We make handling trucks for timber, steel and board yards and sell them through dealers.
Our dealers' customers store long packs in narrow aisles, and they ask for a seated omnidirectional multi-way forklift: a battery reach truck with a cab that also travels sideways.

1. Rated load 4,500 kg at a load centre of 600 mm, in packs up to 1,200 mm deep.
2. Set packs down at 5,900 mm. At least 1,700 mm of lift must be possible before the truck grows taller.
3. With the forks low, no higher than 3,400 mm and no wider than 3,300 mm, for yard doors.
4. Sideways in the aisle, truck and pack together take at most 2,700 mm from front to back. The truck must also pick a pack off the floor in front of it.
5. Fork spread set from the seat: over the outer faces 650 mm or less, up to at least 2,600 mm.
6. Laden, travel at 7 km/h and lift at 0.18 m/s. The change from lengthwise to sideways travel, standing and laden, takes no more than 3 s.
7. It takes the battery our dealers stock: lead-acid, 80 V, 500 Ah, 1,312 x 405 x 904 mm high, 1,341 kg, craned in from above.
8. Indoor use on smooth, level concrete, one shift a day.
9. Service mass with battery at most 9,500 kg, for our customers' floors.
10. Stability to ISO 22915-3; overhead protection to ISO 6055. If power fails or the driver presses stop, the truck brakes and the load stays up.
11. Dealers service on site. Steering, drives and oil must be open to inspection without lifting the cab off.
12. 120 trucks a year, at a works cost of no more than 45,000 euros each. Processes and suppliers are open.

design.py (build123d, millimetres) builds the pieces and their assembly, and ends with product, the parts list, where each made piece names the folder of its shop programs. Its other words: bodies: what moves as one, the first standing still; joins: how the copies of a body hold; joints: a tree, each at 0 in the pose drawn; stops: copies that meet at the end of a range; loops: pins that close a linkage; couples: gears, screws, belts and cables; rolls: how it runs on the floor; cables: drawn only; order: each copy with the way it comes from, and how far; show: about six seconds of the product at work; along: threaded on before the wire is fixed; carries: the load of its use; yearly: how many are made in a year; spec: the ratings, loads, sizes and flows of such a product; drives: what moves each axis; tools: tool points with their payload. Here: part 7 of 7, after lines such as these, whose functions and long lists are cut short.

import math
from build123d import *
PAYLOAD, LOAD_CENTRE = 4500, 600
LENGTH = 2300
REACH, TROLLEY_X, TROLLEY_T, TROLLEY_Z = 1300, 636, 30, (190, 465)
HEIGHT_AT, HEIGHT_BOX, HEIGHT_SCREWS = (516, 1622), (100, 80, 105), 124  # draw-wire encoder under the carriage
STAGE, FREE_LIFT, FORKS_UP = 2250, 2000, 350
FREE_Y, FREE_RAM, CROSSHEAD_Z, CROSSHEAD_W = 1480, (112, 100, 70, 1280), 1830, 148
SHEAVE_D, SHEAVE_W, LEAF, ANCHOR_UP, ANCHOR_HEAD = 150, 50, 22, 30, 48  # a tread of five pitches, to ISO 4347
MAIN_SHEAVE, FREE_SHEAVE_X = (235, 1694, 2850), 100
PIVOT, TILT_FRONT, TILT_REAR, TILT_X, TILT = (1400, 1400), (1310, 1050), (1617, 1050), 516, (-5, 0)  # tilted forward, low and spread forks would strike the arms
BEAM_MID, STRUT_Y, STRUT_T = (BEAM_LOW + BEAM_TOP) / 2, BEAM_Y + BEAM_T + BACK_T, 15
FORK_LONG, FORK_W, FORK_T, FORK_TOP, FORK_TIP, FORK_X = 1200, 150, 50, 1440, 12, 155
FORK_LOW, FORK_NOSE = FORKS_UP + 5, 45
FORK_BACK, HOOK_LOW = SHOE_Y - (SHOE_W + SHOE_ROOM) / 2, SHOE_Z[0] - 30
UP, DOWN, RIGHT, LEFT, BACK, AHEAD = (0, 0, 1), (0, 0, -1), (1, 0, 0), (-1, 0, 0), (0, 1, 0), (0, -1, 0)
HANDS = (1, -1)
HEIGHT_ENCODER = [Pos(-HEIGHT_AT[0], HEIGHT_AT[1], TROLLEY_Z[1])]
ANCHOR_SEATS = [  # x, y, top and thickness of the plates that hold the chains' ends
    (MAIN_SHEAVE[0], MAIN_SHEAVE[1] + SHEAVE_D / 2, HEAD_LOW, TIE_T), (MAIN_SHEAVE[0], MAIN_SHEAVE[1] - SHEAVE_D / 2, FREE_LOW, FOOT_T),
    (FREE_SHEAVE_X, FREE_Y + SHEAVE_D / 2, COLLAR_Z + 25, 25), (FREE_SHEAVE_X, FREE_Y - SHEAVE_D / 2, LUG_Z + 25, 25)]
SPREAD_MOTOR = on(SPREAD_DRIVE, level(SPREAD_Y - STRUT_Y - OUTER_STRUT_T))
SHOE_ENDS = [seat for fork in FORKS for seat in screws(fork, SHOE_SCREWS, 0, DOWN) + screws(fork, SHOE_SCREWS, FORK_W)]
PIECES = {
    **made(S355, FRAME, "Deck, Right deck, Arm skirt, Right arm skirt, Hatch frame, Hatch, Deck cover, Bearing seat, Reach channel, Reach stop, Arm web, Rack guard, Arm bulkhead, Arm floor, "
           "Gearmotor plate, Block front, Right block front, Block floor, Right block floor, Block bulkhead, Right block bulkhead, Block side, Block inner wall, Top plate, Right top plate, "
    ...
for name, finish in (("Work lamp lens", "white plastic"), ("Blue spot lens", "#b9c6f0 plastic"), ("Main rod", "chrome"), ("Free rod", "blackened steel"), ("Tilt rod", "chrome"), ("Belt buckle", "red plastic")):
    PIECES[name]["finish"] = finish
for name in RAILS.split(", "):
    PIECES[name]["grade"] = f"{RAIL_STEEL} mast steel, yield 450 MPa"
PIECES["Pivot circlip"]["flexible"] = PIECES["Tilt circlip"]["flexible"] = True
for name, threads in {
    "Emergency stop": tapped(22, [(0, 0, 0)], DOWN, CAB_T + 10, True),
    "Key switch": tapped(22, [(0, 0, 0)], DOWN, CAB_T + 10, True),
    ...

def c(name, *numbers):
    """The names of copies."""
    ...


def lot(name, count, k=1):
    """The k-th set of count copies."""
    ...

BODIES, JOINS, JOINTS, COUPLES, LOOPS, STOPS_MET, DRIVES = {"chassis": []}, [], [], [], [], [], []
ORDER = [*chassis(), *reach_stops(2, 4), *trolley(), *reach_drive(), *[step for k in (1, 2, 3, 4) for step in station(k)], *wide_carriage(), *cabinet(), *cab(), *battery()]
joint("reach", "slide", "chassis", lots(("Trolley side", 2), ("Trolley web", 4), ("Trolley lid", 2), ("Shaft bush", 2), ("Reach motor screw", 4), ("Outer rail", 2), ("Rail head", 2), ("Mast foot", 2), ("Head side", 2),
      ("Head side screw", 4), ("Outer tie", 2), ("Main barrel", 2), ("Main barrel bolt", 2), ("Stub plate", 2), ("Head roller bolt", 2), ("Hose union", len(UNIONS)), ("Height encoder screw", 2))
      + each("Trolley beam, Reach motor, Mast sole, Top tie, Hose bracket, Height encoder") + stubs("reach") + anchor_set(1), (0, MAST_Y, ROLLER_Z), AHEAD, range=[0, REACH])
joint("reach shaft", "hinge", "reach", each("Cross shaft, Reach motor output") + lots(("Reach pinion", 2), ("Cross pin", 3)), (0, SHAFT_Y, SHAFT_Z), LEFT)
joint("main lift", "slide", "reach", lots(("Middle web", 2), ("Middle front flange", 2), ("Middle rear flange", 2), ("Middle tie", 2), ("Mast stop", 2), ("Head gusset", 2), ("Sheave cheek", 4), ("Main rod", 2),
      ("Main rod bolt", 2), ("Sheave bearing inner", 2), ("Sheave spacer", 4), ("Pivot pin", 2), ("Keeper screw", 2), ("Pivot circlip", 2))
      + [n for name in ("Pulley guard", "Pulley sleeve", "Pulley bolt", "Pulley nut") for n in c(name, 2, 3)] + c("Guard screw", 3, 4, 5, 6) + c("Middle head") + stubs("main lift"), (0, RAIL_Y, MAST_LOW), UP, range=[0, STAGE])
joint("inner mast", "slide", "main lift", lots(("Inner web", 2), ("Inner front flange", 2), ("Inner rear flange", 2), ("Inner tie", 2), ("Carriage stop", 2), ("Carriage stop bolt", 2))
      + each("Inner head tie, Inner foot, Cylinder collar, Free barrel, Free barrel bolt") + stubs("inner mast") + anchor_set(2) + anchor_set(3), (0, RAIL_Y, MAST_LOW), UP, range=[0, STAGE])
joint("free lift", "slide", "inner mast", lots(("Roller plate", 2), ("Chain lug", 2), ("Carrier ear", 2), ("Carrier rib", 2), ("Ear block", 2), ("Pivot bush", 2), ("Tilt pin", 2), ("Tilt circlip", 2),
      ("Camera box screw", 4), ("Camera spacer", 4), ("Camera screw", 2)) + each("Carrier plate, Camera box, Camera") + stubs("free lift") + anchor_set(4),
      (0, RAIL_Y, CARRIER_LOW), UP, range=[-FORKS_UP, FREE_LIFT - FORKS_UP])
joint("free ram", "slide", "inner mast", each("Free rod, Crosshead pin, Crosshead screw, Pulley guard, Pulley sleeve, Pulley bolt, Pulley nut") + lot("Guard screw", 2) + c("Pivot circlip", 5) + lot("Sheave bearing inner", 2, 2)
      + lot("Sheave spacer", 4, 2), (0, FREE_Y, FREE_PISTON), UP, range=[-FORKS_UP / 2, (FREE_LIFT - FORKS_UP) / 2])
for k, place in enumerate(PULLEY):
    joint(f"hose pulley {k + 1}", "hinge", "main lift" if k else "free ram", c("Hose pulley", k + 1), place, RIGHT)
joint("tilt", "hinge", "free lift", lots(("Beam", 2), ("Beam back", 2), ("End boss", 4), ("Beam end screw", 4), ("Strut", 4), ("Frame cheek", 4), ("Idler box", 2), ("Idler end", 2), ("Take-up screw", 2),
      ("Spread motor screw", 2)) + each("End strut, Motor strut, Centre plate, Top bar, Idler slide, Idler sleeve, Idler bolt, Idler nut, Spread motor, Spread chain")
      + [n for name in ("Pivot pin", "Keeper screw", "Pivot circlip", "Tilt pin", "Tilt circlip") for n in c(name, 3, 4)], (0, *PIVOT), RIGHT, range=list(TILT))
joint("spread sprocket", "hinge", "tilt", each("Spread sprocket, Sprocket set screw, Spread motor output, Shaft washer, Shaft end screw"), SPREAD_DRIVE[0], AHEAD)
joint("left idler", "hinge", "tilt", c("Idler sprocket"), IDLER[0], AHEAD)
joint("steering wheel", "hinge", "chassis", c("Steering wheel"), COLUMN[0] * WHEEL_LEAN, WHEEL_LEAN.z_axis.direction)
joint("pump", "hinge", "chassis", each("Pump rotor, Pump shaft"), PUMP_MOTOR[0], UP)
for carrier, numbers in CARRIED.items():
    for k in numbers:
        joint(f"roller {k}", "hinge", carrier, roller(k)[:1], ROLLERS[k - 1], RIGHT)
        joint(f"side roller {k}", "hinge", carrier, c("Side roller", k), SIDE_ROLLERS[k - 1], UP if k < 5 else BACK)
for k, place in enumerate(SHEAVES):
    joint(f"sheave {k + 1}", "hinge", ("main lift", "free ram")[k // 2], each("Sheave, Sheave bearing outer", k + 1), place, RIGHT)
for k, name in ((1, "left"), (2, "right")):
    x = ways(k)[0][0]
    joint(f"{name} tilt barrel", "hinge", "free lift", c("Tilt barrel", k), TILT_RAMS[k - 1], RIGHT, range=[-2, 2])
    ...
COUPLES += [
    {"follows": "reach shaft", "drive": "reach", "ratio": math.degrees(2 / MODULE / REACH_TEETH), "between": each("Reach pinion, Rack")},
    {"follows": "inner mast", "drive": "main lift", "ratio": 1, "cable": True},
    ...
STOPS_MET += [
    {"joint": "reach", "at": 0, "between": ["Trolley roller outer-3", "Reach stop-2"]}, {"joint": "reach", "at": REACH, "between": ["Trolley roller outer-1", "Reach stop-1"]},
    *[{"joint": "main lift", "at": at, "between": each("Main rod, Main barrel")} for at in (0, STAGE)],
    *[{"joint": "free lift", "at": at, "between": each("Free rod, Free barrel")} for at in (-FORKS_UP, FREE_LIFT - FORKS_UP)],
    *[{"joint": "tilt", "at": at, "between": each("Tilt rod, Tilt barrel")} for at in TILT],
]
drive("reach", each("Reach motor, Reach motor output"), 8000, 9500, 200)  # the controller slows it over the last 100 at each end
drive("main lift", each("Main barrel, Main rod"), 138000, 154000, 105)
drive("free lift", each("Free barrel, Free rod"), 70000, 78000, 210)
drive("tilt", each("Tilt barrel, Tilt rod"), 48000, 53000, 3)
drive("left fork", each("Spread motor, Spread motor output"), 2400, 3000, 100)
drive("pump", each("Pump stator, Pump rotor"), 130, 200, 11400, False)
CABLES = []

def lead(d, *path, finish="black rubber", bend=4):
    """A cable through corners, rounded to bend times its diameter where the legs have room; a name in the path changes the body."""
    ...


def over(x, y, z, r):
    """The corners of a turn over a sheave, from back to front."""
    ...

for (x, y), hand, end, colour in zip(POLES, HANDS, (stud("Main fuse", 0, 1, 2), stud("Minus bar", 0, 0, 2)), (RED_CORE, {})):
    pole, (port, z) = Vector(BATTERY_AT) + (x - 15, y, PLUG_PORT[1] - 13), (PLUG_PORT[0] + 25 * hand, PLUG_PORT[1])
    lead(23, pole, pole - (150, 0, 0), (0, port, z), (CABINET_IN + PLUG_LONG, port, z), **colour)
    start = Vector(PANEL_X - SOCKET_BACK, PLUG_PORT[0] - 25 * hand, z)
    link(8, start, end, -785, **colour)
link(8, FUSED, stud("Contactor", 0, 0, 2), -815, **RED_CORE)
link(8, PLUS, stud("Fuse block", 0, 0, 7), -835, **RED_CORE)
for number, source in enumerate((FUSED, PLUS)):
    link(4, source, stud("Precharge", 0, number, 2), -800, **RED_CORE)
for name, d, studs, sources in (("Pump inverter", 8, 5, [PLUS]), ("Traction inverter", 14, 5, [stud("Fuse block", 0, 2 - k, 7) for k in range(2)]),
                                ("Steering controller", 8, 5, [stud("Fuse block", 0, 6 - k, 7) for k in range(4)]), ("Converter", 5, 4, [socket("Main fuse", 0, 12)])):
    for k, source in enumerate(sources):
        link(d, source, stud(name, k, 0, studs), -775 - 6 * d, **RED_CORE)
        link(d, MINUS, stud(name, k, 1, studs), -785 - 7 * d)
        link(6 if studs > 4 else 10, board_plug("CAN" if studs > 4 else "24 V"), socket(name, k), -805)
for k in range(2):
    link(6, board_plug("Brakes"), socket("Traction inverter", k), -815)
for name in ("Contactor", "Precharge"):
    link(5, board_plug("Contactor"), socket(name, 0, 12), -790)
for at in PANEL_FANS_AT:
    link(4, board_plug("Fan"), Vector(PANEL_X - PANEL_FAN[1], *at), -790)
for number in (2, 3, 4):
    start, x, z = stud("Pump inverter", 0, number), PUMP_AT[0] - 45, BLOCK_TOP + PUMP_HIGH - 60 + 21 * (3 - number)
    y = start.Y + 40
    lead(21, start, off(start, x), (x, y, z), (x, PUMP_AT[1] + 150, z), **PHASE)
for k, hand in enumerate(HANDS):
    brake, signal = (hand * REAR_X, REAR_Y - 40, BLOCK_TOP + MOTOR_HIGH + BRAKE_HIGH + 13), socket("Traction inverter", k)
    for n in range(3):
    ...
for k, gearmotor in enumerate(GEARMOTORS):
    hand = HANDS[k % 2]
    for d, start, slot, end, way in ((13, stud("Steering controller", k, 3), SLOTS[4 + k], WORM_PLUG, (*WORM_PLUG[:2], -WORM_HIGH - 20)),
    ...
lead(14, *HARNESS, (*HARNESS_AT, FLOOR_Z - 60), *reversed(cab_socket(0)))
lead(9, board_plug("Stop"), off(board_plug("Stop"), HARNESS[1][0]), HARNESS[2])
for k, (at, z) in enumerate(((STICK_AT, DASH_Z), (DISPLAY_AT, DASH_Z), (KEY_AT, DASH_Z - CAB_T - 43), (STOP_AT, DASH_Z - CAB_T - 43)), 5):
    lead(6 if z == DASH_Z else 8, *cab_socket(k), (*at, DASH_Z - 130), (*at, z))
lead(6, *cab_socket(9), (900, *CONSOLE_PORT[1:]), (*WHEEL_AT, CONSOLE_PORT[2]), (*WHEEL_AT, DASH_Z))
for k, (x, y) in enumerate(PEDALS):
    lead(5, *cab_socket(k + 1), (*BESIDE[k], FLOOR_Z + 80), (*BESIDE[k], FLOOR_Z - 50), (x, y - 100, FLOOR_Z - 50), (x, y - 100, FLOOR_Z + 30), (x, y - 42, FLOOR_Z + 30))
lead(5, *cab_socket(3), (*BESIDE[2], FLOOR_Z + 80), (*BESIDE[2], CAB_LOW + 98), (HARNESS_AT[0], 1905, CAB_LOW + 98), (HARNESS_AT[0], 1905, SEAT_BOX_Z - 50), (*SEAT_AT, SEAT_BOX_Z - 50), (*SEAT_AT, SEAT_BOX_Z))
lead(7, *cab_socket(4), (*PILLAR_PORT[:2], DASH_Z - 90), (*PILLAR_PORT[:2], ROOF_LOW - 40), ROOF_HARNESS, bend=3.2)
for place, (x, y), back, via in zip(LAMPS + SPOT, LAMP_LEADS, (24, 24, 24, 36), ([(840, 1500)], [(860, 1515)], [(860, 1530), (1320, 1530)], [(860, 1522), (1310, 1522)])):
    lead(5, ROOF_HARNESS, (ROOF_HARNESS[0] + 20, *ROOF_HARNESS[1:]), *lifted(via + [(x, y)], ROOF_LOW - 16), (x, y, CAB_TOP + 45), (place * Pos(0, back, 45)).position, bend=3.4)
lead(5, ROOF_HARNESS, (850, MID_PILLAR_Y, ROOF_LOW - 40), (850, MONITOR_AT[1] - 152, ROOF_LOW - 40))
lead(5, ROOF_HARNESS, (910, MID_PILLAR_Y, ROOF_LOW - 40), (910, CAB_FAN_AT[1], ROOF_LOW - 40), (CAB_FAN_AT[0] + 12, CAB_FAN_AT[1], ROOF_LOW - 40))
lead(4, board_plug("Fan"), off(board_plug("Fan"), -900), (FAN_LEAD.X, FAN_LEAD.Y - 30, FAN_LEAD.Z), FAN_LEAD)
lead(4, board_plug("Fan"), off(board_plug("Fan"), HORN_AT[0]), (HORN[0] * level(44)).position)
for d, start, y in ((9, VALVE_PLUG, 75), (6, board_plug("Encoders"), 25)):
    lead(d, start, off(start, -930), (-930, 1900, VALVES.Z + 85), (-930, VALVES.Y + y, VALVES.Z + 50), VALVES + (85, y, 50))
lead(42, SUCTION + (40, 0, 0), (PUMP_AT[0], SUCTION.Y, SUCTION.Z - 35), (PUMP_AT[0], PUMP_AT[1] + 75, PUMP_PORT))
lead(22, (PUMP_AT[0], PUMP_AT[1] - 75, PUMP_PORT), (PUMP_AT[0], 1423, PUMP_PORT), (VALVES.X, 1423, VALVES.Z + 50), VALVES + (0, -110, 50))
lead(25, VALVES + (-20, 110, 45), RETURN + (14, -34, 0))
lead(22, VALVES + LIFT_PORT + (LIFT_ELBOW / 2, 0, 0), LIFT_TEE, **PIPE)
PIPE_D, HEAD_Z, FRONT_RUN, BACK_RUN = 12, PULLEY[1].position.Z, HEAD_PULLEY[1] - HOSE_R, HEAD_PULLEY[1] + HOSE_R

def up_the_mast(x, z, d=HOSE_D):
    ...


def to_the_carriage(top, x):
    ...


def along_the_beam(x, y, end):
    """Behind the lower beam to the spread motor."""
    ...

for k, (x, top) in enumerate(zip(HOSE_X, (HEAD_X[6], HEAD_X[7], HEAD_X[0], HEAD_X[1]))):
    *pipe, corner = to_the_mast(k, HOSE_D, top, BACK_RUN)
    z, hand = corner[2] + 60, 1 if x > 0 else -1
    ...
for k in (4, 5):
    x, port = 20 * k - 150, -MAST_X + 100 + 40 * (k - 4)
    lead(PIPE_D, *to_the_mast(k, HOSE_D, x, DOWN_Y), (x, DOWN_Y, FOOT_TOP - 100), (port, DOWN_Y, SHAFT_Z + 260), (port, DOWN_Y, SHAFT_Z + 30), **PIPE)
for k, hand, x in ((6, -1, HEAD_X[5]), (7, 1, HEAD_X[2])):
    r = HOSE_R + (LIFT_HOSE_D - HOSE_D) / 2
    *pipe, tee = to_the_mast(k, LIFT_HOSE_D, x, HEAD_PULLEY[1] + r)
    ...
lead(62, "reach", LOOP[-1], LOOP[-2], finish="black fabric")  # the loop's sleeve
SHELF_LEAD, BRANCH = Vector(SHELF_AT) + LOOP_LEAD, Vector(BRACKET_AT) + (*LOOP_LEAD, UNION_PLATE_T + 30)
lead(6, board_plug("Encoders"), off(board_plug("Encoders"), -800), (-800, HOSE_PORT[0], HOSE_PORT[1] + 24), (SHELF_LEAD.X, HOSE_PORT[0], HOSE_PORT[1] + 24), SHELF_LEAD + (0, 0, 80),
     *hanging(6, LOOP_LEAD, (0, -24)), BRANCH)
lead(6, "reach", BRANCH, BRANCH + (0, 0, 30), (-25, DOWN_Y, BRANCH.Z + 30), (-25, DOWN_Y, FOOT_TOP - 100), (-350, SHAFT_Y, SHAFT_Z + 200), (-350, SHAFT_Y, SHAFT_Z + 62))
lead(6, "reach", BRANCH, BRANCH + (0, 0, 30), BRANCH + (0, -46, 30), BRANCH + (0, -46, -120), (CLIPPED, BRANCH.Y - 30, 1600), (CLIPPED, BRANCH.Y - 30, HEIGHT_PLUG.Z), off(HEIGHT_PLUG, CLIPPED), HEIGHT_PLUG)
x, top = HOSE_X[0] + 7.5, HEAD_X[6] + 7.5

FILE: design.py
lead(4, "reach", BRANCH, BRANCH + (0, 0, 45), (top, BACK_RUN, BRANCH.Z + 45), *up_the_mast(top, BRANCH.Z + 200), *to_the_carriage(top, x),
     *along_the_beam(x, STRUT_Y + 26, (SPREAD_MOTOR[0] * Pos(0, -25, -83)).position), bend=18)
lead(1.5, "reach", HEIGHT_ENCODER[0].position + (0, 0, HEIGHT_BOX[2] + 12), "free lift", (-HEIGHT_AT[0], HEIGHT_AT[1], TILT_REAR[1] - 34), finish="steel")  # the draw wire

# Leaf chains BL844: each bears 30 kN and breaks at 169
for hand in HANDS:
    for (x, y, z), r, (first, middle, last), seats in ((MAIN_SHEAVE, SHEAVE_D / 2, ("reach", "main lift", "inner mast"), ANCHOR_SEATS[:2]),
                                                       ((FREE_SHEAVE_X, FREE_Y, CROSSHEAD_Z), SHEAVE_D / 2, ("inner mast", "free ram", "free lift"), ANCHOR_SEATS[2:])):
        ends = [(hand * x, seat[1], seat[2] + ANCHOR_UP + ANCHOR_HEAD) for seat in seats]
        lead(LEAF, first, ends[0], middle, *over(hand * x, y, z, r), last, ends[1], finish="blackened steel")
STEERING = [f"{name} steering" for name in ("left front", "right front", "left rear", "right rear")]
WHEELS = [[name, next(copy for copy in BODIES[name] if "tyre" in copy)] for name in BODIES if name.endswith(("outer wheel", "inner wheel", "rear wheel"))]

product = {
    "name": "Multi-directional reach truck",
    "yearly": 120,
    "pieces": PIECES, "bodies": BODIES, "joins": JOINS, "joints": JOINTS, "couples": COUPLES, "loops": LOOPS, "stops": STOPS_MET, "drives": DRIVES, "order": ORDER,
    "tools": [{"on": "Fork-1", "at": [0, FORK_BACK - FORK_T - LOAD_CENTRE, FORK_LOW + FORK_T], "payload_kg": PAYLOAD}],
    "cables": CABLES,
    "rolls": {"along": list(AHEAD), "wheels": WHEELS},
    "carries": [{"on": lot("Fork", 2), "newtons": round(9.81 * PAYLOAD)}, {"on": c("Seat cushion"), "newtons": 1000}, {"on": c("Step tread"), "newtons": 1500}],
    "show": [
        {"move": {"roll": 600, "free lift": 250, "left fork": 0}, "seconds": 0.8},
        {"move": {"left fork": 800, "reach": REACH}, "seconds": 1.2},
        {"move": {"free lift": FREE_LIFT - FORKS_UP, "tilt": TILT[0]}, "seconds": 1},
        {"move": {"main lift": 1300}, "seconds": 1},
        {"move": {"main lift": 0, "free lift": 250, "reach": 0}, "seconds": 1.3},
        {"move": {"steering wheel": 360, **dict.fromkeys(STEERING, 90)}, "seconds": 1},
    ],
    "spec": {"grams": 7750000, "size": [2960, LENGTH, None], "volts": 80},
}
